We clean pedestrian streets, car parks and industrial estates under city contracts. We run the machines ourselves and pay for every repair.
We need a compact battery-electric road sweeper that drives itself over set routes and can also be driven from a seat.

1. Quantity and price: 300 machines a year, at no more than 90,000 euros each.
2. It carries 400 kg of sweepings, with room for at least 550 litres, and at least 150 litres of water against dust.
3. It sweeps a path at least 1,600 mm wide in one pass and picks up cans and bottles up to 90 mm thick.
4. In travelling order it is at most 4,400 mm long, 1,800 mm wide with mirrors and 2,550 mm high. It weighs at most 2,100 kg without water and sweepings.
5. It turns with its outer tyre inside a radius of 2,700 mm. Many of our lanes are dead ends.
6. Fully laden, it does 18 km/h on the flat and climbs 15% ramps. All four tyres stay on the ground with one front wheel 75 mm higher than the other.
7. It sweeps for 2.5 hours on a charge.
8. It empties itself onto the ground or over the 750 mm side of our skips.
9. A bystander on either side can stop it by hand, clear of moving parts.
10. It lives outdoors in salt and grit, and its panels reach 70 °C in the sun.
11. One fitter with hand tools changes the worn sweeping parts. Raised parts can be secured for work beneath them.

The maker should be an ordinary builder of municipal vehicles, with sheet-metal, machining, welding, painting and assembly shops, and the usual suppliers of castings, forgings, plastics, rubber, hydraulics and electronics.

The designer's answer:

## What the lanes and the load ask for

Fully laden, I count 1,900 kg of machine, 400 kg of sweepings, 180 kg of water and an 80 kg driver: 2,560 kg, or 25.1 kN.

- **Ramp, 15%:** 25.1 × (0.148 + 0.015 rolling) = 4.1 kN at the tyres.
- **Tipping:** about 575 kg of hopper and load, 0.71 m ahead of the hinge, needs 4.0 kNm.
- **Uneven ground:** 75 mm across a 985 mm track is 4.4° of roll.

The tight turn and the dirt's path from road to hopper settle the layout.

## Bending in the middle

| Choice | Taken | Alternative, and why it loses |
|---|---|---|
| Steering | Articulated, ±45° | Steered front wheels need about 51° on the inner wheel. Its tyre then comes within 210 mm of the centreline, where the frame's sides stand at 262 mm. |
| Pick-up | Suction | A belt elevator cannot bend sideways at the joint. |
| Air across the joint | Rigid tube rising on the joint's axis | A hose 200 mm beside the axis, its ends equally far from the joint, changes length by 4 × 200 × sin 22.5° = 306 mm between locks. |
| Uneven ground | Front axle swings ±5° | A roll joint in the articulation would move the tube's top 529 × sin 5° = 46 mm sideways. It has 3 mm of clearance. |
| Hopper | 4 mm aluminium | 3 mm steel adds about 55 kg over 4.35 m², most of it more than a metre up. |
| Large covers | Thermoformed | A 100,000 euro injection tool puts 333 euros on each machine of the first year, for one cover. |

The joint lies 610 mm behind the front axle and 840 mm ahead of the rear one. At full lock the front axle's centre runs on (610 cos 45° + 840) / sin 45° = 1,798 mm, and the outer tyre's edge on 2,393 mm. The rear axle follows 95 mm inside.

## The joint and its steering

Two short 40 mm pins, 210 mm apart, leave the axis between them open, so looms and hoses cross there and barely change length. Leaving out the relief from the front frame's own weight, 9 kN on the front axle at 610 mm gives 5.5 kNm, or 26 kN on each pin. The steering cylinder's push of 29.5 kN, midway between the pins, can add 14.7 kN to one of them. That makes 41 kN, or 26 MPa on a 40 × 40 mm bush.

One 50/30 cylinder steers. It works between 517 and 799 mm, inside its 505 to 805 mm, so the frame's stops meet first. At its worst lock it pulls 18.9 kN on a 125 mm lever, 2.35 kNm. Four tyres twisting on dry asphalt need about 0.8 × 25.1 kN × 0.06 m = 1.2 kNm. The 0.06 m is an assumption to test.

## Driving it, with or without a driver

A bought 2,000 kg axle with 22:1 reduction takes a 38 Nm motor with 65 Nm peak. The ramp asks 4,100 × 0.28 / 22 / 0.95 = 55 Nm. At 4,500 rpm the machine does 21.6 km/h.

Driver and computer share one steering unit and one brake system, each with its own actuator. Lidar and satellite antenna stand on an aluminium bracket. It is bolted through the roof's skin to a steel stay on the cab's upper cross rail, so the plastic roof does not carry them.

## From road to hopper

**Brushes.** The 680 mm discs swing out 32° and then span about 1.8 m. The gap between them is about 480 mm, which the 592 mm nozzle covers. A parallelogram keeps each head's angle as it drops. New bristles touch after 82 mm, and 115 mm of travel remains for wear and dips. At the bottom the lift cylinder gives 153 Nm; a 35 kg head needs 58 Nm.

**Nozzle.** It trails on two rollers with its lip 103 mm up and a rubber flap hanging from that. Rubber skirts close sides and rear to 2 mm, so most air enters at the front. The duct's bore is 160 mm, and the stainless deflector above it leaves a 115 mm throat.

**Screen and fan.** The screen's slots open 3 × 54 × 225 × 3 = 109,000 mm², five times the duct, so leaves may blind half of it. The 420 mm wheel turns at 3,000 rpm. Its outlet guard has 17 mm slots, 280 mm from the wheel.

**Tipping.** Two 40 mm cylinders push 37.7 kN on a 281 mm lever at the start, 10.6 kNm against 4.0. The hopper simply lifts off the duct's sponge seal, so no air hose passes its hinge.

## Pieces for 300 machines a year

| Family | Material | Process and what it asks |
|---|---|---|
| Frames, tool carrier, arms | S355; wheel housings and a few folded brackets S235 | Laser-cut plate and sawn tube, welded, powder coated; joint bores are finished after welding |
| Cab | S235; the plate under the steering column S355 | Bent 40 mm tube, folded sheet |
| Pins | 42CrMo4 | Turned; joint pins hardened and ground |
| Front hubs | C45 | Turned from billet |
| Hopper | Aluminium 5052-H32, tubes 6061-T6 | Laser-cut, folded, welded |
| Deflector, screen | Stainless 304 | Laser-cut; both unscrew |
| Impeller | S355 | Laser-cut with tabbed blades, welded, bored, balanced |
| Shaped covers | ASA, 4 mm | Thermoformed with at least 3° draft, routed |
| Water tank | HDPE | Rotationally moulded, 6 mm wall |
| Skirts and flaps | Natural rubber | Cut flat |

The hopper's side covers grow. Their corner screws lie 582 mm from the middle, and 50 K at 0.09 mm/m·K gives 2.6 mm. Shouldered screws in slots allow 3 mm.

The lower side covers are screwed through their end walls. Clamped at both ends, they could not grow their 1.5 m × 50 K × 0.09 = 6.7 mm, so only the front end is clamped. The rear end slides on long-shouldered screws, 8 mm outward in the sun and 6 mm inward in frost, where 40 K takes 5.4 mm. A light spring under each head takes up the play.

Drive axle, pump set, battery, cylinders, valves, motors, seat, glass and sensors are bought. The welded frame is 590 mm wide inside and the axle's saddles measure 584 mm, so picked shims close the gap.

## Cables and hoses

Traction and pump cables stay in the rear frame; only the heater's 80 V lead crosses the joint. The hoses to the hopper pass its hinge in a bight, which keeps their length as it tips.

## Building and mending it

1. Weld the rear frame; fit axle, side units, battery and tank.
2. Pin on the front frame with its axle and duct; add hubs and brakes.
3. Lower the cab onto four rubber mounts.
4. Pin on the hopper, then fit wheels and side covers.
5. Bolt on the tool carrier, then nozzle, centre flap, brushes and cowl.

A brush comes off with four M8 bolts. A prop over a tipping cylinder's rod secures the hopper, and a drop pin locks the articulation.

## Check against the brief

| Need | Verdict |
|---|---|
| Self-driving | Steering, brakes and sensors for it are fitted. Keeping to a set route is to be tested. |
| 1 Price | Not costed; quotes and shop hours must be added up against 90,000 euros before release. Thermoformed covers, laser-cut weldments and a bought axle serve it. |
| 2 Capacity | Water met: 180 litres. Load met by count: with 400 kg the rear axle bears 1,650 of its 2,000 kg, and 1,850 while tipping. The space outside the screen is about 625 litres; how full it packs before the air path chokes is to be tested. |
| 3 Path | Reach met: about 1.8 m over the bristle tips. The tilted discs touch first at the front, so contact across the whole path is to be tested. |
| 3 Objects | Passage not shown: the lip stands 103 mm up, but its rubber flap hangs to about 15 mm. If light cans roll ahead of the flap, it needs a cylinder to raise it. That and lifting them are to be tested. |
| 4 Size | Met: 3,980 long, 1,616 over mirrors, 2,294 over the beacon |
| 4 Mass | Met by count: 1,900 kg, or 1,980 with the driver; to be confirmed by weighing |
| 5 Turn | Met: 2,393 mm |
| 6 Speed, ramp | Speed met by calculation: geared for 21.6 km/h, and at 18 rolling takes 5 of about 16 Nm. Ramp: 55 of 65 Nm, but for how long is open |
| 6 Uneven ground | Met: 985 × sin 5° = 86 mm |
| 7 Running time | To be tested. Oil power is (15 × 140 + 12 × 110) / 600 = 5.7 kW, so about 9.3 kW from the battery with drive and 12 V loads. 90% of 32.4 kWh lasts 3.1 h, or 2.7 h with the 1.5 kW heater on. |
| 8 Emptying | Ground: the floor tips 48°; if tests show wet sweepings sticking, it must tip further. Skip: missed. The chute's edge ends 857 mm up, but it reaches over the side only if the rim is under 45 mm thick. The opening door dips to about 745 mm inside the skip, so a heaped skip is missed. The hopper's hinge must sit higher and its chute reach further; by how much is to be worked out from the skips' rims and heaps, and it costs some stability while tipping. |
| 9 Stopping | Met by the buttons over both rear wheels, whose heads stand 34 mm outside the hopper's covers. Missed by those at both rear corners: while it tips, the chute comes down about 65 mm from them, and a hand needs 100 mm (ISO 13854). They must move clear of it. |
| 10 Outdoors | Growth of the side covers met: 2.6 of 3 mm on the hopper, 6.7 of 8 mm below it. Missed on the hopper's lid: its corner screws lie 695 mm from the middle, so it grows 3.1 mm where 3 is free, and needs wider holes and washers. The bowing of the lower side covers is still to be tested, as is corrosion. |
| 11 Service | Hand tools: met, with bolted brushes and rubbers. Securing: met for the hopper by its prop; missed for raised brushes, nozzle and centre flap and for the hopper's open door, which only valves hold, so they need stands until each has a steel pin that locks it up. Where the pins go and what they must bear is to be worked out. The model that follows does not yet have these pins, the higher hinge and longer chute, the moved corner buttons or the lid's wider holes and washers, and all of them must be in it before release. |

Trade-offs I accept:

- The motor's rated torque holds just under 10% of grade; 15% is for short ramps. How long the motor bears 55 Nm must be asked of its maker and set against the longest ramp.
- There are no road springs. Tyres and cab mounts do that work.
- The nozzle cannot roll. One degree of twist in the road lifts one end by 10 mm, more than its rubber covers. If trials show dirt left there, the draw bar needs a roll joint.
- Water alone binds the dust; there is no dry filter.
- The centre flap touches the right brush if it is lowered while the brushes are tucked in and raised. So the controller swings the brushes out before the flap goes down, and lifts the flap before they come back in. The nozzle keeps to the same order, as one pair of outputs works both valves.

design.py (build123d, millimetres) builds the pieces and their assembly, and ends with product, the parts list, where each made piece names the folder of its shop programs. Its other words: bodies: what moves as one, the first standing still; joins: how the copies of a body hold; joints: a tree, each at 0 in the pose drawn; stops: copies that meet at the end of a range; loops: pins that close a linkage; couples: gears, screws, belts and cables; rolls: how it runs on the floor; springs: their two ends; cables: drawn only; order: each copy with the way it comes from, and how far; show: about six seconds of the product at work; along: threaded on before the wire is fixed; slings: cloth or cord fast to two bodies; carries: the load of its use; yearly: how many are made in a year; spec: the ratings, loads, sizes and flows of such a product; drives: what moves each axis; tools: tool points with their payload; unit: two parts of one bought reducer or screw. Part 1 of 7:

FILE: design.py
"""Articulated electric road sweeper with a self-driving kit.

x runs to the vehicle's left, y rearward from the front axle, z up from the road.
It stands as it travels: straight ahead, brushes tucked in, brushes and nozzle raised.
"""
import contextlib
import functools
import math

from build123d import *


# ---- Running gear
WHEELBASE, TRACK = 1450, 985
TYRE_D, TYRE_W, TREAD_BLOCKS = 560, 205, 40  # 22 x 8.00-12
AXLE_Z = TYRE_D / 2
RIM_D, RIM_LIP_D, RIM_W, RIM_DISC_T = 305, 340, 178, 5  # 12 x 7 steel wheel
WHEEL_PCD, WHEEL_BOLTS, WHEEL_PILOT, WHEEL_OFFSET = 114.3, 5, 66, 40  # 5 x 114.3 wheel face
HUB_X = TRACK / 2 + WHEEL_OFFSET
HUB_BACK, HUB_BARREL, HUB_FLANGE, HUB_FLANGE_T, HUB_NOSE = 75, 110, 145, 34, 22
INNER_BEARING, OUTER_BEARING = (35, 72, 18.25, 15), (25, 52, 16.25, 13)  # 30207, 30205: bore, outside, width, cup width
INNER_SEAT, OUTER_SEAT = -45, -2  # cup shoulders from the wheel face
SEAL_BORE, SEAL_W, CUP_PRESS = 50, 8, 0.06
DISC_D, DISC_T, DISC_PCD = 220, 7.5, 92
CALIPER_X, CALIPER_HOLES = 420, [(-35, 95), (35, 95)]
AXLE_TUBE_D, AXLE_TUBE_WALL, AXLE_TUBE_HALF = 80, 15, 425
SPINDLE_SEAT, SPINDLE_COLLAR = (54, 75), (64, 7)  # the bore in each end of the tube, and the collar that stops on it
CASTLE_NUT, SPLIT_PIN_D, SPLIT_PIN_Z = (30, 28, 10, 16, 4.5), 4, 30  # DIN 979 M20: across flats, crown, height to the slots and in all, slot; ISO 1234 pin
AXLE_ROLL, AXLE_SLOT = 5, 83  # the front axle swings under the frame, so that all four wheels keep their load
PIVOT_D, PIVOT_DROP, PIVOT_BOSS, PIVOT_GAP, HANGER_T = 30, 66, (48, 112), 117, 10
PIVOT_BUSH = (34, 26, 42, 2)  # outside, length, flange and its thickness
FINAL_GEAR, LAY_PINION, LAY_GEAR, MOTOR_PINION = 176, 40, 150, 30  # pitch diameters, 22 to 1 in all
LAY_Y = (FINAL_GEAR + LAY_PINION) / 2
MOTOR_Y = LAY_Y + (LAY_GEAR + MOTOR_PINION) / 2
SADDLE_Y, SADDLE_Z, AXLE_SHIM_T = (-75, 75), (-22, 50), 3
SADDLE_HOLES = [(y, z) for y in SADDLE_Y for z in SADDLE_Z]

# ---- Rear frame
REAR_Y0, REAR_Y1, END_T, END_HALF = 770, 2260, 12, 430
RAIL_X, RAIL_T = 300, 10
RAIL_IN, RAIL_OUT = RAIL_X - RAIL_T / 2, RAIL_X + RAIL_T / 2
FRAME_LOW, FRAME_TAIL, FRAME_TOP, HEAVY_TUBE = 230, 340, 900, (80, 6)
FLOOR_Z, FLOOR_T, BRACKET_T = 400, 8, 5
BRIDGE_T, BRIDGE_DEPTH, BRIDGE_BOLTS = 8, 170, [(x, 800) for x in (-240, -90, 90, 240)]
REST_AT, REST_D, REST_H, SWITCH_AT, SWITCH_GAP = [(-270, 890), (270, 890)], 50, 25, (0, 890), 4
CELL_H, CELL_STUD = 25, 12  # a load cell under each rest
FOOT_T, FOOT_EDGE = 6, 11  # the feet of the bought units
FRONT_BAY, FRONT_BAY_PITCH = (965, 570), (314, 260)
REAR_BAYS, BAY_PITCH = [(y, z) for z in (735, 515) for y in (1910, 2130)], (150, 194)
BULKHEAD_BAY, BULKHEAD_PITCH, COOLER_GAP = (305, 685), (214, 150), 30
TAIL_LAMP_AT, TAIL_CAMERA_AT = (388, 740), (0, 366)
WASH_AT, GUN_AT, GUN_CLIPS, HOSE_HOOK_AT = (-388, 385), (-190, 830), (-120, 240), (-100, 720)  # on the tail plate
LANCE_D, LANCE_L, LANCE_OUT = 20, 500, 24
HOUSING_R, HOUSING_T, HOUSING_X, HOUSING_FOOT = 326, 4, 594, 240
BATTERY_Y, BATTERY_SIZE, BATTERY_PITCH = 1209, (550, 750, 470), (440, 340)  # 16 to spare at each end as it is lowered in
TANK_Y, TANK_SIZE, TANK_WALL, TANK_R = 1928, (570, 620, 560), 6, 40  # holds 180 litres
TANK_PAD, TANK_PAD_T = (50, 60), 10
TANK_FILLER, TANK_OUTLET, TANK_SWITCH, TANK_OPENINGS = (0, -190), (-200, 60), (200, 60), (60, 24)
RAIL_WINDOWS = [(1340, 1570, 630, 830, 40), (830, 1100, 275, 375, 40), (1795, 1980, 295, 380, 35)]  # for plugs, cables and hoses
BULKHEAD_WINDOWS, JOINT_WINDOW = [(-115, 75, 330, 388, 20), (320, 412, 255, 365, 20), (-412, -320, 255, 365, 20)], (-115, 60, 340, 435, 20)
PROP_AT, PROP_L, PROP_GAP, PROP_T, PROP_SCREWS = (995, 880), 350, 32, 3, [(-120, 0), (120, 0)]  # stowed on the left side plate
STRAP_Y, STRAP_W, STRAP_T, STRAP_BOLT_Z = (1830, 2080), 40, 3, 865

# ---- Articulation
JOINT_Y, JOINT_Z, STEER_LOCK = 610, (280, 490), 45
JOINT_PIN_D, JOINT_BOSS_D, JOINT_BOSS_L, JOINT_BUSH_D, THRUST_T = 40, 70, 40, 44, 3
CLEVIS_T, TONGUE_T = 15, 20
CLEVIS_IN = JOINT_BOSS_L / 2 + THRUST_T + 0.5
CLEVIS_OUT = CLEVIS_IN + CLEVIS_T
KEEPER_T, KEEPER_FLAT, KEEPER_HOLES = 6, 15, [(-25, 42), (25, 42)]
KEEPER_SLOT = (CLEVIS_OUT - 0.2, CLEVIS_OUT + KEEPER_T + 0.3)
STEER_X, STEER_Z, STEER_BASE_Y, STEER_LUG_T = 200, 385, -45, 12
SENSOR_Z, SENSOR_HOLES, SENSOR_EAR = 330, [(-27, 0), (27, 0)], 8
LOCK_PIN_AT, LOCK_PIN_D = (188, -56), 20  # from the joint's axis

# ---- Front frame
FRONT_Y0, FRONT_Y1, CHEEK_X, CHEEK_T = -790, 410, 256, 12
CHEEK_IN, CHEEK_OUT = CHEEK_X - CHEEK_T / 2, CHEEK_X + CHEEK_T / 2
NOSE_Z0, NOSE_Z1, BELLY_Z, FRAME_TUBES = 345, 455, 215, [(-600, 405), (235, 262)]
BRACE_TUBE, BRACE_Y = (50, 5), (FRAME_TUBES[0][0], FRONT_Y1)
CARRIER_BOLTS = [(x, z) for x in (-170, -90, 90, 170) for z in (375, 430)]
MOUNT_X, MOUNT_D, MOUNT_H, PAD_T, MOUNT_Y = 297, 50, 30, 8, (-695, 240)
MOUNT_SPIGOT, MOUNT_SLEEVE, REBOUND_H, SNUBBER_T = 30, (10.5, 16), 16, 5
BEARER_NOTCH, HOOD_RELIEF = (100, 20), (-545, -440, 15)  # room for the cab to sink on its mounts, and over the raised nozzle
HORN_AT, HORN_D, HORN_H = (-710, 390), 80, 52  # inside the left side plate, behind the nose

# ---- Suction line
DUCT_D, DUCT_WALL, DUCT_SLOPE = 168, 4, 25  # 160 bore
DUCT_KNEE_Z, DUCT_TOP_Z, DUCT_MAIN_L, DUCT_MID_L = 820, 914, 760, 130
DUCT_TURN = (90 - DUCT_SLOPE) / 2
DUCT_BEARERS, DUCT_BEARER_T, U_BOLT_D = (210, 495), 8, 8  # along the tube from its lower end
DUCT_SEAL_T, SPONGE = 12, 1.5  # as squeezed; sponge seals are drawn free, 1.5 times as thick

# ---- Cab
CAB_X, TUBE, TUBE_WALL = 500, 40, 3  # side hoops of 40 x 40 x 3 tube
CAB_IN, CAB_OUT = CAB_X - TUBE / 2, CAB_X + TUBE / 2
HOOP = [(-292, 465), (-715, 465, 130), (-800, 1130, 3200), (-672, 1956, 130), (-280, 1998, 2500), (180, 1998), (180, 1043, 130), (-292, 850, 340)]
DOOR_GAP, DOOR_T, DOOR_WALL, SURROUND_T, PANE_T = 5, 20, 2, 2, 5
DOOR_LIGHTS = [[(-379, 552, 10), (-638, 552, 43), (-682, 1120, 12), (50, 1120, 10), (50, 1084, 10), (-379, 908, 427)],
               [(-670, 1320, 12), (-602, 1845, 30), (-290, 1845, 12), (-290, 1320, 12)], [(-255, 1320, 12), (-255, 1845, 12), (93, 1845, 30), (93, 1320, 12)]]
HINGE_AT, HINGE_Z, DOOR_SWING = (CAB_OUT + 12, 157.5), (1190, 1800), 90
STAY_AT, STAY_PIN, STAY_Z, STAY_LUG_T = (450, 90), (476, -140), 1950, 10  # gas spring on the cab and on the door
BUFFER_Z, BUFFER_SIZE, BUFFER_T = (645, 1700), (40, 24), 4
LOCK_AT, LOCK_HOLES, LOCK_THROW = (-605, 1216), [(-45, 0), (45, 0)], 20
PULL_AT, PULL_L, PULL_OUT, PULL_D = (-470, 1155), 440, 44, 12  # the inside pull
SCREEN_Z, SCREEN_HALF, SCREEN_T, BEAD_T, BEAD_W = (600, 1884), 503, 6, 3, 40
CROSS_RAIL_Z, SCREEN_BAR_Z, SCREEN_BAR = (620, 1860), 1095, (20, 2)
APRON_H, APRON_T = 115, 2
CAB_FLOOR_Z, DECK_Z, CAB_SHEET, BEARER_T = 470, 817, 3, 12  # undersides
BACK_Y, BACK_HALF, BACK_Z, BACK_T = 357, 345, (790, 1975), 2
BACK_WINDOW, QUARTER_WINDOW, WINDOW_Z = (540, 640), (120, 640), 1505
GUARD_X, GUARD_Y, GUARD_Z = 388.1, 318, (185, 985)
ROOF_RIM_Z, ROOF_TOP, ROOF_CROWN_R, ROOF_EDGE_R, ROOF_FRONT = 1890, 2038, 9000, 24, -760
ROOF_LAMPS, ROOF_LAMP_Z, ROOF_LAMP_HOLE = (-412, -291, 291, 412), 1945, 71
ROOF_SENSOR_PITCH, SENSOR_STAY = (90, 44), (160, 72)
ROOF_GAP, ROOF_BEAD = 4, (26, 12)  # the elastic bead lets the roof grow 1.7 at each end in the sun
WHEELHOUSE_T, WHEELHOUSE_TOP = 2, 1140
ARCH_R, FENDER_H, FENDER_LEAN = 335, 62, 25
MIRROR_AT, MIRROR_SPAN, MIRROR_ARM_D, MIRROR_TOP, MIRROR_TURN = (545, -870, 1625), 225, 18, 150, 20
PILLAR_LAMP_AT, SONAR_AT, BEACON_AT = (-815, 690), (-385, 412), (315, 408, 1870)
BEACON_LEAD = (310, 1822)
WIPER_Z, WIPER_L, WIPER_PARK, WIPER_SWEEP, WIPER_GAP = 990, 610, 134, 88, 50
SEAT_AT, SEAT_PITCH = (0, 40), (340, 260)
HEATER_AT, HEATER_PITCH = (0, -40), (220, 150)
DEMIST_AT, DEMIST_HOSE = (338, -620), 38  # where each air hose comes up through the floor
COLUMN_AT, COLUMN_PITCH, COLUMN_LEAN, COLUMN_L = (0, -600), (100, 100), 12, 670
COLUMN_PLATE, COLUMN_PLATE_T = (-90, 90, -720, -304), 10  # from the front bearer to the seat riser
COLUMN_PORTS, PEDAL_PORTS, PORT_ROOM = (-32, 32, 52, 116, 5), (-28, 28, 0, 44, 5), 2  # the port blocks pass through the floor, so no oil hose is in the cab
PEDAL_AT, PEDAL_PITCH = (-190, -540), (110, 70)
CONSOLE_AT, COMPUTER_AT, DECK_PITCH = (-365, -90), (-355, 110), (110, 110)
CAB_BOX_AT, CONTROLLER_AT = (355, -85), (355, 130)

SKIN, DRAFT = 4, 3
SIDE_RIM_X, SIDE_X, FLARE_X, SIDE_Z = 435, 595, 605, (185, 915)
SIDE_FRONT_R, SIDE_REAR_R, SIDE_EDGE_R, REAR_ARCH_R = 110, 70, 20, 322
SIDE_RISE, FLARE_LEAN = (1980, 300), 60
SIDE_SCREW_X, SIDE_SCREW_Z = 462, (495, 780)
SIDE_PLAY, SIDE_SLIDE_HOLE = (6, 9), 11  # a lower side's rear end slides forward in frost and rearward in the sun
SIDE_SHOULDER = SKIN + sum(SIDE_PLAY)
CHARGE_AT, MARKER_AT = (985, 686), (2165, 627)
WATER_AT = (2000, 400)  # on the right
STOP_X, STOP_Z, STOP_HOLE = 480, 845, 22.5  # stop buttons at both rear corners and over both rear wheels, far from the articulation
COVER_RIM_X, COVER_X, COVER_Z = 500, 600, (930, 1935)
COVER_Y0, COVER_Y1, COVER_STEP = REAR_Y0 - SKIN, 2300, (1290, 1490, 1800)
LID_RIM_Z, LID_TOP, LID_EDGE_R, LID_REAR_R = 1785, 2020, 84, 150
COWL_Y, COWL_SCREW_Z, COWL_LEAN = -1172, 855, 6
COWL = [(-250, 528, 30), (-112, 514, 60), (-66, 464, 36), (66, 464, 36), (112, 514, 60), (250, 528, 30), (184, 892, 50), (-184, 892, 50)]
COWL_REST_UP, COWL_REST_HALF = 70, 234
COWL_DEEP, COWL_SWEEP = 113, [(78, 0, 60), (300, -80)]  # at z = 500; the cheeks seen from above

# ---- Hopper
HOPPER_Y, HOPPER_HALF, HOPPER_Z, HOPPER_T = (850, 2240), 404, (998, 1602), 4  # holds 660 litres
DECK_TOP = HOPPER_Z[1] + HOPPER_T
TIP_AT, TIP_RANGE, TIP_X, KEEL_T, TIP_EYE_W = (2255, 945), 48, 350, 10, 25
TIP_ROD_AT, TIP_BASE_AT, TIP_BUSH_D, UPRIGHT_L = (1740, 950), (1245, 635), 23, 130
UPRIGHT_T, GATE_LUG_T, GATE_LUG_L = 20, 15, 140  # each is 6 thinner than its welded fork: rings locate the left hinge, and the right one floats
TIP_RING, GATE_RING = (20.1, 28, 2), (17, 28, 2.5)  # DIN 988 and ISO 7092: bore, outside, thickness
INLET_Z, INLET_R, RISER_NECK = (1370, 1540), 100, 70
DEFLECTOR_TUBE, DEFLECTOR_SLOPE, DEFLECTOR_T, DEFLECTOR_SCREW_Z = (159, 3), 45, 4, INLET_Z[1] + 20
MOUTH_T, GATE_SEAL_T, GATE_HALF, GATE_Z, MOUTH_TOP = 8, 8, 428, (980, 1560), 1530
GATE_AT, GATE_X, GATE_LEVER, GATE_BASE_AT = (2262, 1638), 360, (-6, 65), (2005, 1660)  # shut, its cylinders have 15 of stroke left to press the seal
GATE_RIB_BACK = [(66, -80, 150), (46, 12, 60)]  # from the hinge; under 55 MPa with the cylinders stalled, and 35 where the weld begins
GATE_BEAM_Z = (GATE_Z[0] + 25, GATE_Z[1] - 25)  # behind the lower and the upper run of the seal
KEEL_NOSE, UPRIGHT_NOSE, CHUTE_L, CHUTE_T, CHUTE_CHEEK = 28, 24, 150, 3, (110, 35)  # tipped, the chute ends 80 behind the camera and the lamps
END_RIB_Y, RIBS, RIB_T, RIB_SCREW_Z, LID_SCREW_X = (1000, 2060), 4, 12, (1080, 1560), 450
FRONT_RIB_X, GRILLE_X, GRILLE_Z, GRILLE_NOTCH = 330, 60, (1610, 1800), (28, 1690)  # a notch over each gate hinge: half its width, and its top
SIEVE_Y, SIEVE_Z, SIEVE_T, SIEVE_BOLTS = 1400, 1540, 1.5, (1520, 2150)
SIEVE_SLOT, SIEVE_PITCH, SIEVE_ROWS = (225, 3), (245, 14), 54
SIEVE_PLAY = 2  # on each side in the welded tub; the bolts draw the screen's flanges out to the walls
FAN_AT, FAN_D, FAN_EYE, FAN_BLADES, BLADE_H, BLADE_L = (0, 1750), 420, 230, 8, 96, 112  # the shroud runs 4 above the deck
BLADE_LEAN, BLADE_TAB = 48, (36, 76)
SCROLL = [(-110, 235), (255, 235, 235), (255, -280, 270), (-320, -280, 295), (-320, 480)]
SCROLL_H, SCROLL_T, FAN_PLATE_T, FAN_PLATE_PCD = 150, 3, 10, 470
GUARD_SLOT, GUARD_PITCH, GUARD_SLOTS, GUARD_LAP = 17, 21, 7, 4  # ISO 13857 asks 120 behind a slot under 20; the wheel is 280 away

# ---- Brush gear
CARRIER_Z, CARRIER_T = (340, 500), 10
CARRIER_MID = sum(CARRIER_Z) / 2
SWING_AT, SWING_LEVER, SWING_BASE_X = (470, -900), (18, 62), 232
KNUCKLE_D, KNUCKLE_BORE, FORK_GAP, LUG_T, EYE_GAP = 34, 23, 47, 8, 21
FORK_X, EYE_X = (FORK_GAP + LUG_T) / 2, (EYE_GAP + LUG_T) / 2
ARM_AT, ARM_L, ARM_RISE, LINK_UP, LIFT_UP = (-956, 395), 220, 15, 130, 76  # the head can sink 115 past where new bristles touch the road
SLEEVE_D, SLEEVE_BORE, SLEEVE_L = 25, 18, 46
SPRING_POSTS, POST_D, SPRING_D, SPRING_WIRE, SPRING_COILS, SPRING_FREE = ((0, 95), (22, 25)), 10, 26, 4, 38, 196
HEAD_AT, HEAD_FRONT, HEAD_PITCH, HEAD_LOCK = (380, -1278, 470), 34.5, 6, 42
PITCH_RANGE, ROLL_RANGE = (-3, 4), (-5, 5)
YOKE_HALF, YOKE_T, SHIM_T, CRADLE_DROP, JET_REACH = 95, 10, 2, 57, 225
MOTOR_SPIGOT, MOTOR_CENTRES, SHAFT_D, KEY = 82.55, 106.4, 25, (8, 7, 32)  # SAE A two-bolt flange, DIN 6885 key
DRIVE_HUB_Z, DRIVE_HUB_PCD, DRIVE_PLATE_T = (-63, -13), 76, 4  # below the motor's flange
HUB_PILOT, END_WASHER_T = 42, 6
BRUSH_BACK_D, BRUSH_BACK_T, BRUSH_TIP_D, BRISTLE_H, BRUSH_PCD = 420, 25, 680, 205, 350
MAST_Y, MAST_TOP, BLADE_T = -1040, 860, 12
FLAP_Y, FLAP_Z, FLAP_T, FLAP_BOLTS = (-1540, -1130), (195, 425), 8, (-1510, -1395, -1280, -1165)
FLAP_PIVOT, FLAP_LINK_UP, FLAP_LINK_W, FLAP_LINK_T, FLAP_BUSH_FLANGE = (-1080, 272), 58, 32, 10, 1.5  # two links lower the flap to 10 over the road
VALVE_AT, VALVE_PITCH = (68, 690), (50, 160)  # under the cowl
COUPLER_X, COUPLER_Y, COUPLER_Z = (205, 272), -850, 620

# ---- Nozzle, drawn as it runs on the road
NOZZLE_AT, NOZZLE_LIFT, NOZZLE_HALF, NOZZLE_T = (-1000, 330), 13, 296, 4
HOOD = [(-758, 104), (-736, 151, 8), (-532, 232, 8), (-435, 24)]  # 65 degree walls; a 100 object passes the lip
DRAWBAR_FOOT, FOOT_PITCH, HOOD_JET = 70, (90, 60), 150  # along the hood's top
NOZZLE_LUG_AT, NOZZLE_BASE_AT = (120, 80), (-880, 618)
ROLLER_AT, ROLLER_D, ROLLER_W, STUB_L = (-640, 40), 80, 30, 60
SKIRT_GAP, SKIRT_TOP, SKIRT_Y, SKIRT_SCREWS = 2, 64, (-764, -430), [(y, 40) for y in (-725, -570, -475)]  # rubber closes the rear and the sides to 2 over the road

# ---- Control boxes
BOARD_SIZE, BOARD_T, BOARD_PITCH, STANDOFF_H = (150, 190), 1.6, (138, 178), 10
BOX_SIZE, BOX_T, BOX_WALL, PLUG_X, PLUG_Z = (180, 230, 75), 2, 3, (-42, 0, 42), 56
PLUG_WAYS, PLUG_PITCH, PLUG_DEPTH, PLUG_H = (10, 16, 8), 4.2, 18, 20  # upright Mini-Fit Jr sockets, with their plugs in

# ---- Cylinders: bore, rod, stroke, closed length, tube, pin, eye width
SMALL_RAM, TIP_RAM, STEER_RAM = (25, 16, 70, 200, 35, 16, 20), (40, 25, 400, 575, 50, 20, 25), (50, 30, 300, 505, 60, 25, 30)
SWING_RAM, LIFT_RAM = (25, 16, 36, 220, 35, 16, 20), (25, 16, 50, 208, 35, 16, 20)  # their strokes end where the brushes and the nozzle must stop
OIL_BAR = 150

# ---- Pins: diameter and grip; DIN 471 rings: groove, thickness, outside
PINS = {"Eye pin": (16, EYE_GAP + 2 * LUG_T), "Fork pin": (16, FORK_GAP + 2 * LUG_T), "Link pin": (16, FORK_GAP + 2 * LUG_T + 22),
        "Tipping pin": (20, TIP_EYE_W + 1 + 2 * KEEL_T), "Swing pin": (20, CARRIER_Z[1] - CARRIER_Z[0]), "Steering pin": (25, 31 + 2 * STEER_LUG_T),
        "Axle pin": (PIVOT_D, PIVOT_GAP + 2 * END_T)}
CIRCLIP = {16: (15.2, 1, 20), 20: (19, 1.2, 24.6), 25: (23.9, 1.2, 30), 30: (28.6, 1.5, 35.6)}
PIN_PLAY, END_PLAY, BUSH_PRESS = 0.3, 0.8, 0.06  # in laser-cut lugs; along a welded fork; a bush's oversize

# ---- Screws: pitch, across flats, head height, flange, clearance hole
THREAD = {3: (0.5, 5.5, 2.4, 5.6, 3.4), 6: (1, 10, 6.6, 14.2, 6.6), 8: (1.25, 13, 8.1, 18, 9), 10: (1.5, 15, 9.2, 22.3, 11), 12: (1.75, 16, 11.5, 26.6, 13.5)}
WELD_NUT_AF, COVER_WASHER = 11, (18, 1.6)
SHOULDER_SCREW = {10: (8, 13, 16, 7), 16: (12, 18, 24, 11)}  # ISO 7379 by its shoulder: thread and its length, head and its height
COVER_SHOULDER, WIDE_WASHER, COVER_SLOT = 8, 20, (14, 8.4)  # the hopper's covers slide 3 each way on their screws as they grow in the sun
PANEL_HOLE, COVER_HOLE, CABLE_HOLE = 16.5, 7, 24  # for M16 x 1.5 fittings, M6 cover screws and leads

S355, S235, ALU, ALU_BAR = "structural steel S355", "mild steel S235", "aluminium 5052-H32", "aluminium 6061-T6"
BLACK, WHITE, DARK_PAINT, ZINC, BRIGHT = "#17181a paint", "#f4f5f6 paint", "#323d47 paint", "zinc steel", "aluminium"
WHITE_SKIN, DARK_SKIN, GREY_SKIN, TINT = "#f4f5f6 plastic", "#323d47 plastic", "#aeb8c2 plastic", "clear"
X, Y, Z = (1, 0, 0), (0, 1, 0), (0, 0, 1)
FRONT, DOWN, INWARD = (0, -1, 0), (0, 0, -1), (-1, 0, 0)


# ======== Drawing aids
def sin(a):
    return math.sin(math.radians(a))


def cos(a):
    return math.cos(math.radians(a))


def tan(a):
    return math.tan(math.radians(a))


def step(p, length, angle):
    return (p[0] + length * cos(angle), p[1] + length * sin(angle))


def heading(a, b):
    return math.degrees(math.atan2(b[1] - a[1], b[0] - a[0]))


def turned(p, angle, about=(0, 0)):
    return step(about, math.dist(p[:2], about), heading(about, p) + angle)


def grid(pitch, at=(0, 0)):
    return [(at[0] + i * pitch[0] / 2, at[1] + j * pitch[1] / 2) for i in (-1, 1) for j in (-1, 1)]


def ring(pcd, count, start=0):
    return [step((0, 0), pcd / 2, start + 360 * k / count) for k in range(count)]


def box(u0, u1, v0, v1, r=0):
    return [(u0, v0, r), (u1, v0, r), (u1, v1, r), (u0, v1, r)]


def symmetric(half):
    return [*half, *[(-p[0], *p[1:]) for p in reversed(half)]]


def corners(points, closed):
    """For each point (u, v, radius): the point, its radius, the heading that leads to it and the turn made there."""
    for k, p in enumerate(points):
        before, after = points[k - 1], points[(k + 1) % len(points)]
        into = heading(before, p) if closed or k else heading(p, after)
        out = heading(p, after) if closed or k < len(points) - 1 else into
        yield p[:2], p[2] if len(p) > 2 else 0, into, (out - into + 180) % 360 - 180


def shifted(points, by, closed=True):
    """The parallel line, so far to the left."""
    return [(*step(p, by / cos(turn / 2), into + 90 + turn / 2), r and max(r - math.copysign(1, turn) * by, 0)) for p, r, into, turn in corners(points, closed)]


def trace(points, closed=True):
    """Lines through the points, and an arc at each that has a radius."""
    stations = []
    for p, r, into, turn in corners(points, closed):
        reach = r * tan(abs(turn) / 2)
        stations.append((step(p, -reach, into), step(p, r / cos(turn / 2) - r, into + turn / 2 + math.copysign(90, turn)), step(p, reach, into + turn)))
    edges = []
    for k, (a, mid, b) in enumerate(stations):
        if math.dist(a, b) > 1e-6:
            edges.append(Edge.make_three_point_arc(a, mid, b))
        onward = stations[(k + 1) % len(stations)][0]
        if (closed or k < len(stations) - 1) and math.dist(b, onward) > 1e-6:
            edges.append(Edge.make_line(b, onward))
    return Wire(edges)


def face(points):
    flat = Face(trace(points))
    return flat if flat.normal_at().Z > 0 else -flat


def band(points, t):
    """The edge of a sheet of thickness t whose middle follows the points."""
    return shifted(points, t / 2, False) + shifted(points, -t / 2, False)[::-1]


def outline(points, mode=Mode.ADD):
    add(face(points), mode=mode)


def holes(d, points):
    with Locations(*points):
        Circle(d / 2, mode=Mode.SUBTRACT)


def bolt_holes(size, points):
    holes(THREAD[size][4], points)


def arc_slot(radius, at, travel):
    """The way of an M10 clamp bolt; its ends stop the tilt."""
    SlotArc(Edge.make_three_point_arc(*[step((0, 0), radius, at + a) for a in (travel[0], sum(travel) / 2, travel[1])]), 10.3, mode=Mode.SUBTRACT)


def growing_ways(points):
    """Each screw of a cover, and the heading from their middle, along which the cover grows there."""
    middle = [sum(values) / len(points) for values in zip(*points)]
    return [(p, heading(middle, p)) for p in points]


def cover_slots(points):
    with BuildSketch() as slots:
        with Locations(*[Pos(*p) * Rot(0, 0, way) for p, way in growing_ways(points)]):
            SlotOverall(*COVER_SLOT)
    return slots.sketch


def rod(d, at, way, length, mode=Mode.ADD):
    add(Solid.make_cylinder(d / 2, length, Plane(at, z_dir=way)), mode=mode)


def bore(d, at, way, depth):
    rod(d, at, way, depth, Mode.SUBTRACT)


def blind_thread(size, at, way, depth, pitch=None):
    pitch = pitch or THREAD[size][0]
    bore(size, at, way, depth)
    bore(size - pitch, at, way, depth + 3 * pitch)


def prism(points, z0, z1, plane=Plane.XY):
    return Solid.extrude(plane.offset(z0).location * face(points), plane.z_dir * (z1 - z0))


def slab(points, z0, z1, plane=Plane.XY, mode=Mode.ADD):
    add(prism(points, z0, z1, plane), mode=mode)


def lathe(profile, mode=Mode.ADD):
    """A round body from its half section (radius, z)."""
    add(Solid.revolve(Plane.XZ.location * face(profile), 360, Axis.Z), mode=mode)


def tapering(points, height, lean, z0=0):
    """A body over an anticlockwise outline whose walls lean in."""
    return Solid.extrude_taper(Pos(0, 0, z0) * face(shifted(points, z0 * tan(lean))), (0, 0, height - z0), lean)


def square_tube(length, w=TUBE, wall=TUBE_WALL):
    slab(box(-w / 2, w / 2, -w / 2, w / 2, wall + 1), 0, length)
    slab(box(wall - w / 2, w / 2 - wall, wall - w / 2, w / 2 - wall, 1), 0, length, mode=Mode.SUBTRACT)


def mitre(z, angle, keep):
    """Saws across the z axis; the cut rises toward +x by the angle."""
    split(bisect_by=Plane((0, 0, z), z_dir=(-sin(angle), 0, cos(angle))), keep=keep)


def tapped_base(size, points, depth=14):
    for p in points:
        bore(size, (*p, 0), Z, depth)


def female(size, points, z0=0, z1=14, pitch=None):
    return [{"male": False, "d": size, "pitch": pitch or THREAD[size][0], "from": [*p, z0], "to": [*p, z1]} for p in points]


def male(size, z0, z1, pitch=None, points=((0, 0),)):
    return [{"male": True, "d": size, "pitch": pitch or THREAD[size][0], "from": [*p, z0], "to": [*p, z1]} for p in points]


# ======== Parts list
PIECES = {}


def made(name, material, finish, **more):
    PIECES[name] = {"folder": name.lower().replace(" ", "_").replace("-", "_"), "material": material, "finish": finish, **more}
    return functools.cache


def bought(name, what, grams, finish, material="steel", **more):
    PIECES[name] = {"bought": what, "grams": grams, "finish": finish, "material": material, **more}
    return functools.cache


# ======== Places worked out from the sizes
DUCT_KNEE = (JOINT_Y, DUCT_KNEE_Z)
DUCT_BEND = step(DUCT_KNEE, -DUCT_MID_L, DUCT_SLOPE + DUCT_TURN)
DUCT_START = step(DUCT_BEND, -DUCT_MAIN_L, DUCT_SLOPE)
DOOR = shifted(HOOP, -TUBE - DOOR_GAP)
WRIST_AT = step(ARM_AT, ARM_L, 180 - ARM_RISE)
TIP_SLOPE = heading(TIP_BASE_AT, TIP_ROD_AT)
HOOD_SLOPE, HOOD_BACK = heading(HOOD[1], HOOD[2]), heading(HOOD[2], HOOD[3])
FOOT_AT = step(step(HOOD[1], DRAWBAR_FOOT, HOOD_SLOPE), NOZZLE_T / 2, HOOD_SLOPE + 90)
FOOT_TOP = step(FOOT_AT, LUG_T, HOOD_SLOPE + 90)
DRAWBAR_SLOPE, DRAWBAR_L = heading(NOZZLE_AT, FOOT_TOP), math.dist(NOZZLE_AT, FOOT_TOP)
DRAWBAR_MITRE = 90 - HOOD_SLOPE + DRAWBAR_SLOPE
STUB_AT = step(step(HOOD[2], 120, HOOD_BACK), NOZZLE_T / 2, HOOD_BACK + 90)
BACK_WALL = symmetric([(-CAB_X - 5, HOOP[5][0] + TUBE / 2 + 0.8), (-BACK_HALF, BACK_Y, 4)])
QUARTER_TURN = heading(BACK_WALL[0], BACK_WALL[1])
QUARTER_AT = tuple((a + b) / 2 for a, b in zip(BACK_WALL[0], BACK_WALL[1]))
SPRING_ENDS = [(a[0] + p[0], a[1] + p[1]) for a, p in zip((ARM_AT, WRIST_AT), SPRING_POSTS)]
HOOK_SEAT = (POST_D + SPRING_WIRE) / 2 + 0.1
SPRING_L = math.dist(*SPRING_ENDS) + 2 * HOOK_SEAT
MOUTH_Y = HOPPER_Y[1] + MOUTH_T
GATE_Y = MOUTH_Y + GATE_SEAL_T
CHUTE_Z = TIP_AT[1] + KEEL_NOSE
SWING_BASE_AT = (SWING_BASE_X, SWING_AT[1] + SWING_LEVER[1])
RIB_Y = [END_RIB_Y[0] + k * (END_RIB_Y[1] - END_RIB_Y[0]) / (RIBS - 1) for k in range(RIBS)]


def stroke_ends(pivot, base, lever, size):
    """How far a lever turns toward its cylinder's base, from the drawn pose to the closed and to the full length."""
    a, b, drawn = math.dist(pivot, base), math.hypot(*lever), math.dist(base, (pivot[0] + lever[0], pivot[1] + lever[1]))
    spread = lambda length: math.degrees(math.acos((a * a + b * b - length * length) / (2 * a * b)))
    return [spread(drawn) - spread(length) for length in (size[3], size[3] + size[2])]


GATE_RANGE = stroke_ends(GATE_AT, GATE_BASE_AT, GATE_LEVER, SMALL_RAM)[0]
SWING_RANGE = stroke_ends(SWING_AT, SWING_BASE_AT, SWING_LEVER, SWING_RAM)[0]
NOZZLE_DROP = stroke_ends(NOZZLE_AT, NOZZLE_BASE_AT, NOZZLE_LUG_AT, LIFT_RAM)[1]  # its rollers can sink 50 below a level road
ARM_RANGE = stroke_ends((0, LIFT_UP), (0, LINK_UP), step((0, 0), ARM_L, 180 - ARM_RISE), LIFT_RAM)[::-1]
FLAP_RANGE = stroke_ends((0, 0), (0, FLAP_LINK_UP), step((0, 0), ARM_L, 180 - ARM_RISE), LIFT_RAM)[::-1]
FLAP_ROOTS = [FLAP_PIVOT, (FLAP_PIVOT[0], FLAP_PIVOT[1] + FLAP_LINK_UP)]
FLAP_TIPS = [step(root, ARM_L, 180 - ARM_RISE) for root in FLAP_ROOTS]


def pillar(z):
    """The centre of the windscreen pillar's straight run at this height, and its heading."""
    a, b = HOOP[1:3] if z < HOOP[2][1] else HOOP[2:4]
    return (a[0] + (b[0] - a[0]) * (z - a[1]) / (b[1] - a[1]), z), heading(a, b)


def glazing_line(out, inset=0):
    """The windscreen's side view, so far ahead of the pillar's face."""
    return shifted([pillar(SCREEN_Z[0] + inset)[0], HOOP[2], pillar(SCREEN_Z[1] - inset)[0]], TUBE / 2 + out, False)


def front_run(loop):
    """Sill, windscreen pillar and roof rail of a side loop."""
    return [(loop[0][0] + TUBE / 2, loop[0][1]), *loop[1:5], (loop[5][0] + TUBE / 2, loop[5][1])]


def rear_run(loop):
    """Rear pillar and wheel arch of a side loop."""
    return [(loop[5][0], loop[5][1] - TUBE / 2), *loop[6:], (loop[0][0], loop[0][1] + TUBE / 2)]


def side(x, at=(0, 0), turn=0):
    """A plane seen from the left: its x runs rearward, its y up."""
    return Plane((x, *at[:2]), x_dir=(0, cos(turn), sin(turn)), z_dir=X).location


def across(x, y, z):
    """A plane seen from the front."""
    return Plane((x, y, z), x_dir=X, z_dir=FRONT).location


def along(at, way, x_dir=None):
    return Plane(at, x_dir=x_dir, z_dir=way).location


def slope(x, at, angle):
    """z runs up a slope in the side view, x stands up from it."""
    return along((x, *at[:2]), (0, cos(angle), sin(angle)), (0, -sin(angle), cos(angle)))


def lying(x, at, angle):
    """x stays the vehicle's, y runs up a slope in the side view."""
    return Location((x, *at[:2]), (angle, 0, 0))


def handed(s, place, flip="y"):
    """The place on the left (1) or the right (-1), for a piece that is symmetric along its axis flip."""
    if s > 0:
        return place
    p = Plane(place)
    at, x_dir, z_dir = (Vector(-v.X, v.Y, v.Z) for v in (p.origin, p.x_dir, p.z_dir))
    return along(at, -z_dir if flip == "z" else z_dir, -x_dir if flip == "x" else x_dir)


def both(*places, flip="z"):
    return [handed(s, p, flip) for s in (1, -1) for p in places]


def spots(place, points, z=0, back=False):
    """Places for screws on a face of a placed piece."""
    return [place * Pos(*p, z) * Rot(180 * back, 0, 0) for p in points]


def point(place, *local):
    return list((place * Pos(*local)).position) if local else list(place.position)


def way_of(place, axis=Z):
    return tuple((place * Pos(*axis)).position - place.position)


FASCIA = across(0, ROOF_FRONT, ROOF_RIM_Z) * Rot(-DRAFT, 0, 0) * Pos(0, ROOF_LAMP_Z - ROOF_RIM_Z, 0)
COWL_FACE = across(0, COWL_Y - COWL_DEEP, 500) * Rot(-COWL_LEAN, 0, 0)
COWL_SCREW = COWL_FACE * Pos(0, (COWL_SCREW_Z - 500) / cos(COWL_LEAN), 0)
FRONT_TAB = along((SIDE_RIM_X, REAR_Y0 - SKIN, 0), (sin(DRAFT), -cos(DRAFT), 0), (cos(DRAFT), sin(DRAFT), 0))
REAR_TAB = along((SIDE_RIM_X, REAR_Y1 + SKIN, 0), (sin(DRAFT), cos(DRAFT), 0), (cos(DRAFT), -sin(DRAFT), 0))
SIDE_SCREWS = [Pos(0, 0, z) * tab * Pos(SIDE_SCREW_X - SIDE_RIM_X, 0, 0) for tab in (FRONT_TAB, REAR_TAB) for z in SIDE_SCREW_Z]
SIDE_SEATS = SIDE_SCREWS[:2] + [Pos(-0.1, -SIDE_PLAY[0], 0) * screw for screw in SIDE_SCREWS[2:]]  # the rear tabs stand clear of the cover, and 0.1 in to meet the tail plate
REAR_STOP = Pos(0, 0, STOP_Z) * REAR_TAB * Pos(STOP_X - SIDE_RIM_X, 0, 0)
QUARTER = along((*QUARTER_AT, 0), (-sin(QUARTER_TURN), cos(QUARTER_TURN), 0), (-cos(QUARTER_TURN), -sin(QUARTER_TURN), 0)) * Pos(0, 0, BACK_T / 2)
_, _, _into, _turn = list(corners(HOOP, True))[2]
SCREEN_CENTRE = step(HOOP[2], HOOP[2][2] / cos(_turn / 2), _into + _turn / 2 - 90)
SCREEN_R = HOOP[2][2] + TUBE / 2 + BEAD_T + SCREEN_T
SCREEN_BAR_AT = (SCREEN_CENTRE[0] - math.sqrt(HOOP[2][2]**2 - (SCREEN_BAR_Z - SCREEN_CENTRE[1])**2), SCREEN_BAR_Z)
WIPER_LEAN = 5.5
WIPER_TOUCH = step(SCREEN_CENTRE, SCREEN_R, 180 - WIPER_LEAN)
WIPER = across(0, *WIPER_TOUCH) * Rot(-WIPER_LEAN, 0, 0) * Pos(0, WIPER_Z - WIPER_TOUCH[1], 0)


# ======== Where leads and hoses leave each unit: the point and the way out
CASES = {"Motor controller": (195, 150, 75), "Power box": (195, 150, 110), "Converter": (195, 150, 60), "Service battery": (195, 170, 165),
         "Driving computer": (190, 170, 95), "Vehicle controller": (180, 140, 55), "Heater": (300, 330, 135)}


def row(names, first, pitch, way):
    return {name: (tuple(a + k * b for a, b in zip(first, pitch)), way) for k, name in enumerate(names.split())}


def lid_plugs(name, *rows):
    """Rows of plugs on a case's lid."""
    return {key: plug for y, names in zip((-40, 40), rows) for key, plug in row(names, (-20 * names.count(" "), y, CASES[name][2] + 10), (40, 0, 0), Z).items()}


def ram_ports(size):
    return row("push pull", (size[5] + 22, 0, size[4] / 2 + 10), (size[3] - 2 * size[5] - 82, 0, 0), Z)


def either_side(ports):
    """Each gallery is drilled right through, and its far end is named 2; an end without a hose is plugged."""
    return ports | {name + "2": tuple((-v[0], *v[1:]) for v in port) for name, port in ports.items()}


def lead_at(at, way=DOWN):
    return {"lead": (at, way)}


SUCTION_AT, SUCTION_D = (0, -245, 62), 34
OIL_MOTOR_PORTS = either_side(row("in out", (36, -58, 34), (0, 0, 28), X))
SOCKETS = {
    "Battery pack": row("control plus minus", (BATTERY_SIZE[0] / 2 + 10, 235, 270), (0, 40, 0), X),
    "Power box": lid_plugs("Power box", "plus minus charge heater converter", "control pump+ pump- traction+ traction-"),
    "Motor controller": lid_plugs("Motor controller", "plus minus control", "u v w encoder"),
    "Converter": lid_plugs("Converter", "supply out"),
    "Service battery": lid_plugs("Service battery", "charge out"),
    "Traction motor": row("u v w", (120, -30, 130), (0, 30, 0), X) | {"encoder": ((120, 0, 88), X)},
    "Axle housing": {"brakes": ((-150, -40, 0), FRONT)},
    "Pump set": row("u v w", (140, 60, 115), (0, 30, 0), X) | row("fan brushes steering", (53, -160, 115), (0, -55, 0), X) | {"encoder": ((0, 268, 115), Y), "suction": (SUCTION_AT, DOWN)},
    "Oil tank": row("switch return", (-153, 140, 130), (0, 60, 0), INWARD) | {"suction": (SUCTION_AT, DOWN)},
    "Oil cooler": row("in out fan", (-70, -103, COOLER_GAP + 22), (35, 0, 0), FRONT),
    "Main valve block": row("tip_up gate_open fan_in wash_in", (6, 60, 68), (0, -40, 0), Z) | row("tip_down gate_shut fan_out wash_out", (39, 60, 68), (0, -40, 0), Z)
                        | row("return pressure", (72, 60, 68), (0, -40, 0), Z) | {"coils": ((-52, -60, 103), Z)},
    "Spray pump": row("in out", (62, -22, 102), (0, 44, 0), Z) | lead_at((-60, 0, 100), Z),
    "Wash pump": row("water gun", (62, -25, 132), (0, 50, 0), Z) | row("in out", (-65, 0, 130), (45, 0, 0), Z),
    "Wash coupling": {"hose": ((0, 22, 14), Y)},
    "Wash gun": {"hose": ((-105, 0, -143), DOWN)},
    **dict.fromkeys(("Tank outlet", "Level switch"), lead_at((0, 0, 24), Z)),
    "Board case": row("supply drives lamps", (PLUG_X[0], -BOX_SIZE[1] / 2 - 14, PLUG_Z), (PLUG_X[2], 0, 0), FRONT),
    "Vehicle controller": lid_plugs("Vehicle controller", "board computer", "cab main"),
    "Driving computer": lid_plugs("Driving computer", "antenna lidar supply"),
    "Heater": lid_plugs("Heater", "control supply") | either_side({"air": ((CASES["Heater"][0] / 2 + 25, -130, 70), X)}),
    "Demister": {"air": ((0, -45, DEMIST_HOSE / 2 + 2), FRONT)},
    "Seat": lead_at((0, 183, 51), Y),
    "Console": lead_at((78, 0, 50), X),
    "Steering column": row("left right", (33, 68, -53), (0, 32, 0), X) | {"out": ((33, 84, -83), X), "in": ((-33, 84, -68), INWARD)} | lead_at((0, -73, 30), FRONT),
    "Pedal unit": row("rear_brakes front_brakes", (-12, 45, -36), (24, 0, 0), Y) | lead_at((0, -68, 18), FRONT),
    "Brush valve block": either_side(row("in swing_in lift_down spin_in nozzle_up", (46, 80, 15), (0, -40, 0), X) | row("out swing_out lift_up spin_out nozzle_down", (46, 80, 45), (0, -40, 0), X)
                                     | {"jet": ((-18, -108, 30), FRONT)}) | row("water coils", (-18, 108, 30), (36, 0, 0), Y),
    "Brush motor": OIL_MOTOR_PORTS,
    "Fan motor": OIL_MOTOR_PORTS,
    "Quick coupler": {"stem": ((0, 0, -20), DOWN), "nose": ((0, 0, 156), Z)},
    "Small cylinder barrel": ram_ports(SMALL_RAM),
    "Swing cylinder barrel": ram_ports(SWING_RAM),
    "Lift cylinder barrel": ram_ports(LIFT_RAM),
    "Tipping cylinder barrel": ram_ports(TIP_RAM),
    "Steering cylinder barrel": ram_ports(STEER_RAM),
    "Brake caliper": lead_at((0, 121, 0)),
    "Horn": lead_at((0, -34, 16), FRONT),
    "Angle sensor": lead_at((0, -17, 14), FRONT),
    "Hopper switch": lead_at((0, 11, 25), Y),
    "Load cell": lead_at((REST_D / 2 + 8, 0, 11.5), X),
    "Charge socket": lead_at((0, -11, -17), FRONT),
    "Tail lamp": lead_at((0, 0, 0)),
    "Pillar lamp": lead_at((22, 0, 14), X),
    "Stop button": lead_at((0, 0, -47)),
    "Wiper drive": lead_at((0, -35, -36)),
    "Lidar": lead_at((0, 52, 42), Y),
    "Antenna": lead_at((0, 8, -16), Y),
    **dict.fromkeys(("Roof lamp", "Roof spot"), lead_at((0, 0, -45))),
    **dict.fromkeys(("Camera", "Side marker", "Sonar", "Beacon stalk", "Spray jet", "Water inlet"), lead_at((0, 0, -20))),
}


# ======== Standard parts
@functools.cache
def make_flange_bolt(d, length):
    pitch, flats, head, flange, _ = THREAD[d]
    with BuildPart() as bolt:
        with BuildSketch():
            RegularPolygon(flats / 2, 6, major_radius=False)
        extrude(amount=head)
        lathe([(0, -length), (d / 2 - 0.6 * pitch, -length), (d / 2, pitch - length), (d / 2, 0), (flange / 2, 0), (flange / 2, 1.2), (0, 0.25 * flange)])
    return bolt.part


@functools.cache
def make_flange_nut(d):
    _, flats, _, flange, _ = THREAD[d]
    with BuildPart() as nut:
        with BuildSketch():
            RegularPolygon(flats / 2, 6, major_radius=False)
        extrude(amount=d)
        lathe([(0, 0), (flange / 2, 0), (flange / 2, 1.2), (0, 0.25 * flange)])
        bore(d, (0, 0, 0), Z, d)
    return nut.part


@functools.cache
def make_thin_nut(d):
    with BuildPart() as nut:
        with BuildSketch():
            RegularPolygon(0.75 * d, 6, major_radius=False)
            Circle(d / 2, mode=Mode.SUBTRACT)
        extrude(amount=d / 2)
    return nut.part


@functools.cache
def make_button_screw(d, length):
    head, high = {3: (5.6, 2.4), 6: (10.5, 3.3)}[d]
    with BuildPart() as screw:
        lathe([(0, -length), (0.4 * d, -length), (d / 2, 0.1 * d - length), (d / 2, 0), (head / 2, 0), (head / 2, high / 4), (0.35 * d + 1, high, 1), (0, high)])
        with BuildSketch(Plane.XY.offset(high)):
            RegularPolygon(d / 3, 6, major_radius=False)
        extrude(amount=-0.6 * high, mode=Mode.SUBTRACT)
    return screw.part


@functools.cache
def make_cover_screw(length):
    """Its captive washer spreads the load on a plastic cover."""
    with BuildPart() as screw:
        with Locations((0, 0, COVER_WASHER[1])):
            add(make_button_screw(6, length + COVER_WASHER[1]))
        rod(COVER_WASHER[0], (0, 0, 0), Z, COVER_WASHER[1])
    return screw.part


@bought("Sliding screw", "shouldered panel screw M6, shoulder 8 x 4, thread 12, with a captive nylon-faced 20 mm washer and locking patch, stainless A2, black", 9, "blackened steel", "stainless steel",
        threads=male(6, -SKIN, -SKIN - 12))
def make_sliding_screw():
    """Its shoulder seats on the metal, so the cover is held but not clamped."""
    with BuildPart() as screw:
        add(make_cover_screw(SKIN + 12))
        rod(WIDE_WASHER, (0, 0, 0), Z, COVER_WASHER[1])
        rod(COVER_SHOULDER, (0, 0, 0), DOWN, SKIN)
    return screw.part


@bought("Long sliding screw", "shouldered panel screw M6, shoulder 8 x 19, thread 12, with a captive nylon-faced 20 mm washer and locking patch, stainless A2, black", 15, "blackened steel", "stainless steel",
        threads=male(6, -SIDE_SHOULDER, -SIDE_SHOULDER - 12))
def make_long_sliding_screw():
    """Its shoulder seats on a rear tab, and the lower side's end slides along it."""
    with BuildPart() as screw:
        add(make_cover_screw(SIDE_SHOULDER + 12))
        rod(WIDE_WASHER, (0, 0, 0), Z, COVER_WASHER[1])
        rod(COVER_SHOULDER, (0, 0, 0), DOWN, SIDE_SHOULDER)
    return screw.part


@bought("Cover spring", "light conical compression spring 20 x 16 free, 1 when flat, stainless", 2, "stainless steel", "stainless steel")
def make_cover_spring():
    """Drawn as fitted, between a lower side and the washer of its long screw."""
    with BuildPart() as spring:
        lathe([(9, 0), (10, 0), (6, SIDE_PLAY[1]), (5, SIDE_PLAY[1])])
    return spring.part


@functools.cache
def make_set_screw(d, length):
    with BuildPart() as screw:
        lathe([(0, -length), (d / 2 - 0.6, -length), (d / 2, 0.6 - length), (d / 2, 0), (0, 0)])
        with BuildSketch():
            RegularPolygon(d / 4, 6, major_radius=False)
        extrude(amount=-0.58 * d, mode=Mode.SUBTRACT)
    return screw.part


def shoulder_screw(d, length):
    """The shoulder seats on z = 0."""
    size, thread, head, high = SHOULDER_SCREW[d]
    with BuildPart() as screw:
        lathe([(0, -thread), (size / 2, -thread), (size / 2, 0), (d / 2 - 0.02, 0), (d / 2 - 0.02, length), (head / 2, length), (head / 2, length + high, 1), (0, length + high)])
        with BuildSketch(Plane.XY.offset(length + high)):
            RegularPolygon(d / 4, 6, major_radius=False)
        extrude(amount=-0.6 * high, mode=Mode.SUBTRACT)
    return screw.part


def shoulder_thread(d):
    return male(SHOULDER_SCREW[d][0], 0, -SHOULDER_SCREW[d][1])


@bought("Weld nut", "hexagon weld nut M6, A2, DIN 929", 3, "stainless steel", "stainless steel", threads=female(6, [(0, 0)], 0, 5))
def make_weld_nut():
    with BuildPart() as nut:
        with BuildSketch():
            RegularPolygon(WELD_NUT_AF / 2, 6, major_radius=False)
            Circle(3, mode=Mode.SUBTRACT)
        extrude(amount=5)
    return nut.part


@functools.cache
def make_ring(bore_d, outside, length):
    with BuildPart() as bush:
        lathe(box(bore_d / 2, outside / 2, 0, length))
    return bush.part


def make_bush(bore_d, seat, length):
    return make_ring(bore_d, seat + BUSH_PRESS, length)


@functools.cache
def make_grommet(w, h, r, wall):
    """Lines an opening in a wall, with a lip on each face."""
    edge = box(-w / 2, w / 2, -h / 2, h / 2, r)
    with BuildPart() as grommet:
        for z0, z1, over in ((-wall / 2 - 1.5, -wall / 2, 3), (-wall / 2, wall / 2, 0), (wall / 2, wall / 2 + 1.5, 3)):
            slab(shifted(edge, -over), z0, z1)
        slab(shifted(edge, 1.5), -wall - 2, wall + 2, mode=Mode.SUBTRACT)
    return grommet.part


@functools.cache
def make_circlip(d):
    groove, t, outside = CIRCLIP[d]
    with BuildPart() as clip:
        with BuildSketch():
            Circle(outside / 2)
            Circle(groove / 2, mode=Mode.SUBTRACT)
            outline(box(-1.6, 1.6, -d, 0), Mode.SUBTRACT)
        extrude(amount=t)
    return clip.part

def pin(d, grip):
    """A headed pin: the head seats on z = 0, a DIN 471 ring holds the far end."""
    groove, t, _ = CIRCLIP[d]
    r, seat = (d - 0.06) / 2, -grip - END_PLAY
    end = seat - t - 3.1
    with BuildPart() as part:
        lathe([(0, end), (r - 1, end), (r, end + 1), (r, seat - t - 0.1), (groove / 2, seat - t - 0.1), (groove / 2, seat), (r, seat), (r, 0), (d / 2 + 3, 0), (d / 2 + 3, 3.5), (d / 2 + 2.5, 4), (0, 4)])
    return part.part


@made("Eye pin", "alloy steel 42CrMo4", ZINC)
def make_eye_pin():
    return pin(*PINS["Eye pin"])


@made("Fork pin", "alloy steel 42CrMo4", ZINC)
def make_fork_pin():
    return pin(*PINS["Fork pin"])


@made("Link pin", "alloy steel 42CrMo4", ZINC)
def make_link_pin():
    return pin(*PINS["Link pin"])


@made("Tipping pin", "alloy steel 42CrMo4", ZINC)
def make_tipping_pin():
    return pin(*PINS["Tipping pin"])


@made("Swing pin", "alloy steel 42CrMo4", ZINC)
def make_swing_pin():
    return pin(*PINS["Swing pin"])


@made("Steering pin", "alloy steel 42CrMo4", ZINC)
def make_steering_pin():
    return pin(*PINS["Steering pin"])


@made("Axle pin", "alloy steel 42CrMo4", ZINC)
def make_axle_pin():
    return pin(*PINS["Axle pin"])


def ram_eye(size, x, way):
    pin_d, width = size[5:]
    slab(box(*sorted((x, x + way * (pin_d + 5))), -0.8 * pin_d, 0.8 * pin_d), -width / 2, width / 2, Plane.XZ)
    rod(2 * pin_d, (x, -width / 2, 0), Y, width)
    bore(pin_d + 0.1, (x, -width / 2, 0), Y, width)


def ram_barrel(size):
    """A welded cylinder along x from its rear pin, with G 1/4 ports toward +z."""
    bore_d, rod_d, stroke, closed, tube, pin_d, _ = size
    neck = pin_d + 4
    with BuildPart() as barrel:
        rod(tube, (neck, 0, 0), X, closed - 2 * neck - 12)
        chamfer(barrel.edges().filter_by(GeomType.CIRCLE), 2)
        for port, _ in ram_ports(size).values():
            rod(20, port, DOWN, tube / 2)
        ram_eye(size, 0, 1)
        bore(bore_d, (neck + 12, 0, 0), X, stroke + 20)
        bore(rod_d + 0.1, (neck + 12, 0, 0), X, closed)
    return barrel.part


def ram_rod(size):
    bore_d, rod_d, _, closed, _, pin_d, _ = size
    neck = pin_d + 4
    with BuildPart() as piston:
        rod(bore_d - 0.1, (neck + 12, 0, 0), X, 20)
        rod(rod_d, (neck + 12, 0, 0), X, closed - 2 * neck - 12)
        ram_eye(size, closed, -1)
    return piston.part


def ram_name(size, valve="with load-holding valve"):
    return f"hydraulic cylinder {size[0]}/{size[1]} x {size[2]}, {size[3]} closed, bushed eyes for {size[5]} mm pins, 180 bar, {valve}"


FLOATING_RAM = ram_name(LIFT_RAM, "plain ports, free to float")


@bought("Small cylinder barrel", ram_name(SMALL_RAM), 840, BLACK)
def make_small_cylinder_barrel():
    return ram_barrel(SMALL_RAM)


@bought("Small cylinder rod", ram_name(SMALL_RAM), 430, "chrome")
def make_small_cylinder_rod():
    return ram_rod(SMALL_RAM)


@bought("Swing cylinder barrel", ram_name(SWING_RAM), 900, BLACK)
def make_swing_cylinder_barrel():
    return ram_barrel(SWING_RAM)


@bought("Swing cylinder rod", ram_name(SWING_RAM), 460, "chrome")
def make_swing_cylinder_rod():
    return ram_rod(SWING_RAM)


@bought("Lift cylinder barrel", FLOATING_RAM, 860, BLACK)
def make_lift_cylinder_barrel():
    return ram_barrel(LIFT_RAM)


@bought("Lift cylinder rod", FLOATING_RAM, 440, "chrome")
def make_lift_cylinder_rod():
    return ram_rod(LIFT_RAM)


@bought("Tipping cylinder barrel", ram_name(TIP_RAM), 3680, BLACK)
def make_tipping_cylinder_barrel():
    return ram_barrel(TIP_RAM)


@bought("Tipping cylinder rod", ram_name(TIP_RAM), 2420, "chrome")
def make_tipping_cylinder_rod():
    return ram_rod(TIP_RAM)


@bought("Steering cylinder barrel", ram_name(STEER_RAM), 4500, BLACK)
def make_steering_cylinder_barrel():
    return ram_barrel(STEER_RAM)


@bought("Steering cylinder rod", ram_name(STEER_RAM), 3260, "chrome")
def make_steering_cylinder_rod():
    return ram_rod(STEER_RAM)


CAB_MOUNT = "captive two-piece cab mount 50 for a 30 hole in 8 mm plate, 1500 N, with steel sleeve and snubbing washer for an M10 through bolt"
MOUNT_SLEEVE_L = MOUNT_H + PAD_T + REBOUND_H


@bought("Rubber mount", CAB_MOUNT + ": load cushion", 70, "black rubber", "rubber")
def make_rubber_mount():
    """Its spigot takes the side loads in the pad's hole."""
    r, spigot, out = MOUNT_SLEEVE[1] / 2, MOUNT_SPIGOT / 2, MOUNT_D / 2
    with BuildPart() as mount:
        lathe([(r, -PAD_T), (spigot, -PAD_T, 1), (spigot, 0), (out, 0), (out - 2, MOUNT_H, 3), (r, MOUNT_H)])
    return mount.part


@bought("Mount sleeve", CAB_MOUNT + ": load cushion", 48, ZINC)
def make_mount_sleeve():
    return make_ring(*MOUNT_SLEEVE, MOUNT_SLEEVE_L)


@bought("Rebound cushion", CAB_MOUNT + ": rebound cushion", 32, "black rubber", "rubber")
def make_rebound_cushion():
    return make_ring(MOUNT_SLEEVE[1], MOUNT_D, REBOUND_H)


@bought("Snubbing washer", CAB_MOUNT + ": washer", 74, ZINC)
def make_snubbing_washer():
    """Wider than the pad's hole, so the cab stays on the frame even without the rubber."""
    return make_ring(MOUNT_SLEEVE[0], MOUNT_D, SNUBBER_T)


# ======== Rear frame
@made("Rear side plate", S355, BLACK)
def make_rear_side_plate():
    y0, y1, notch = REAR_Y0 + END_T, REAR_Y1 - END_T, 45
    with BuildPart() as plate:
        with BuildSketch():
            outline([(y0, FRAME_LOW), (WHEELBASE - notch, FRAME_LOW, 8), (WHEELBASE - notch, AXLE_Z + notch, 44), (WHEELBASE + notch, AXLE_Z + notch, 44), (WHEELBASE + notch, FRAME_LOW, 8),
                     (1850, FRAME_LOW, 100), (y1, FRAME_TAIL), (y1, FRAME_TOP), (y0, FRAME_TOP)])
            for window in RAIL_WINDOWS:
                outline(box(*window), Mode.SUBTRACT)
            bolt_holes(12, [(WHEELBASE + y, AXLE_Z + z) for y, z in SADDLE_HOLES])
            holes(8, grid(FRONT_BAY_PITCH, FRONT_BAY) + [p for bay in REAR_BAYS for p in grid(BAY_PITCH, bay)])
            holes(8, [(y, STRAP_BOLT_Z) for y in STRAP_Y] + [(PROP_AT[0] + u, PROP_AT[1] + v) for u, v in PROP_SCREWS])
        extrude(amount=RAIL_T / 2, both=True)
    return plate.part


@made("Bulkhead", S355, BLACK)
def make_bulkhead():
    with BuildPart() as plate:
        with BuildSketch():
            outline(box(-END_HALF, END_HALF, FRAME_LOW, FRAME_TOP, 10))
            for window in BULKHEAD_WINDOWS:
                outline(box(*window), Mode.SUBTRACT)
            holes(8, [p for s in (1, -1) for p in grid(BULKHEAD_PITCH, (s * BULKHEAD_BAY[0], BULKHEAD_BAY[1]))])
        extrude(amount=END_T / 2, both=True)
    return plate.part
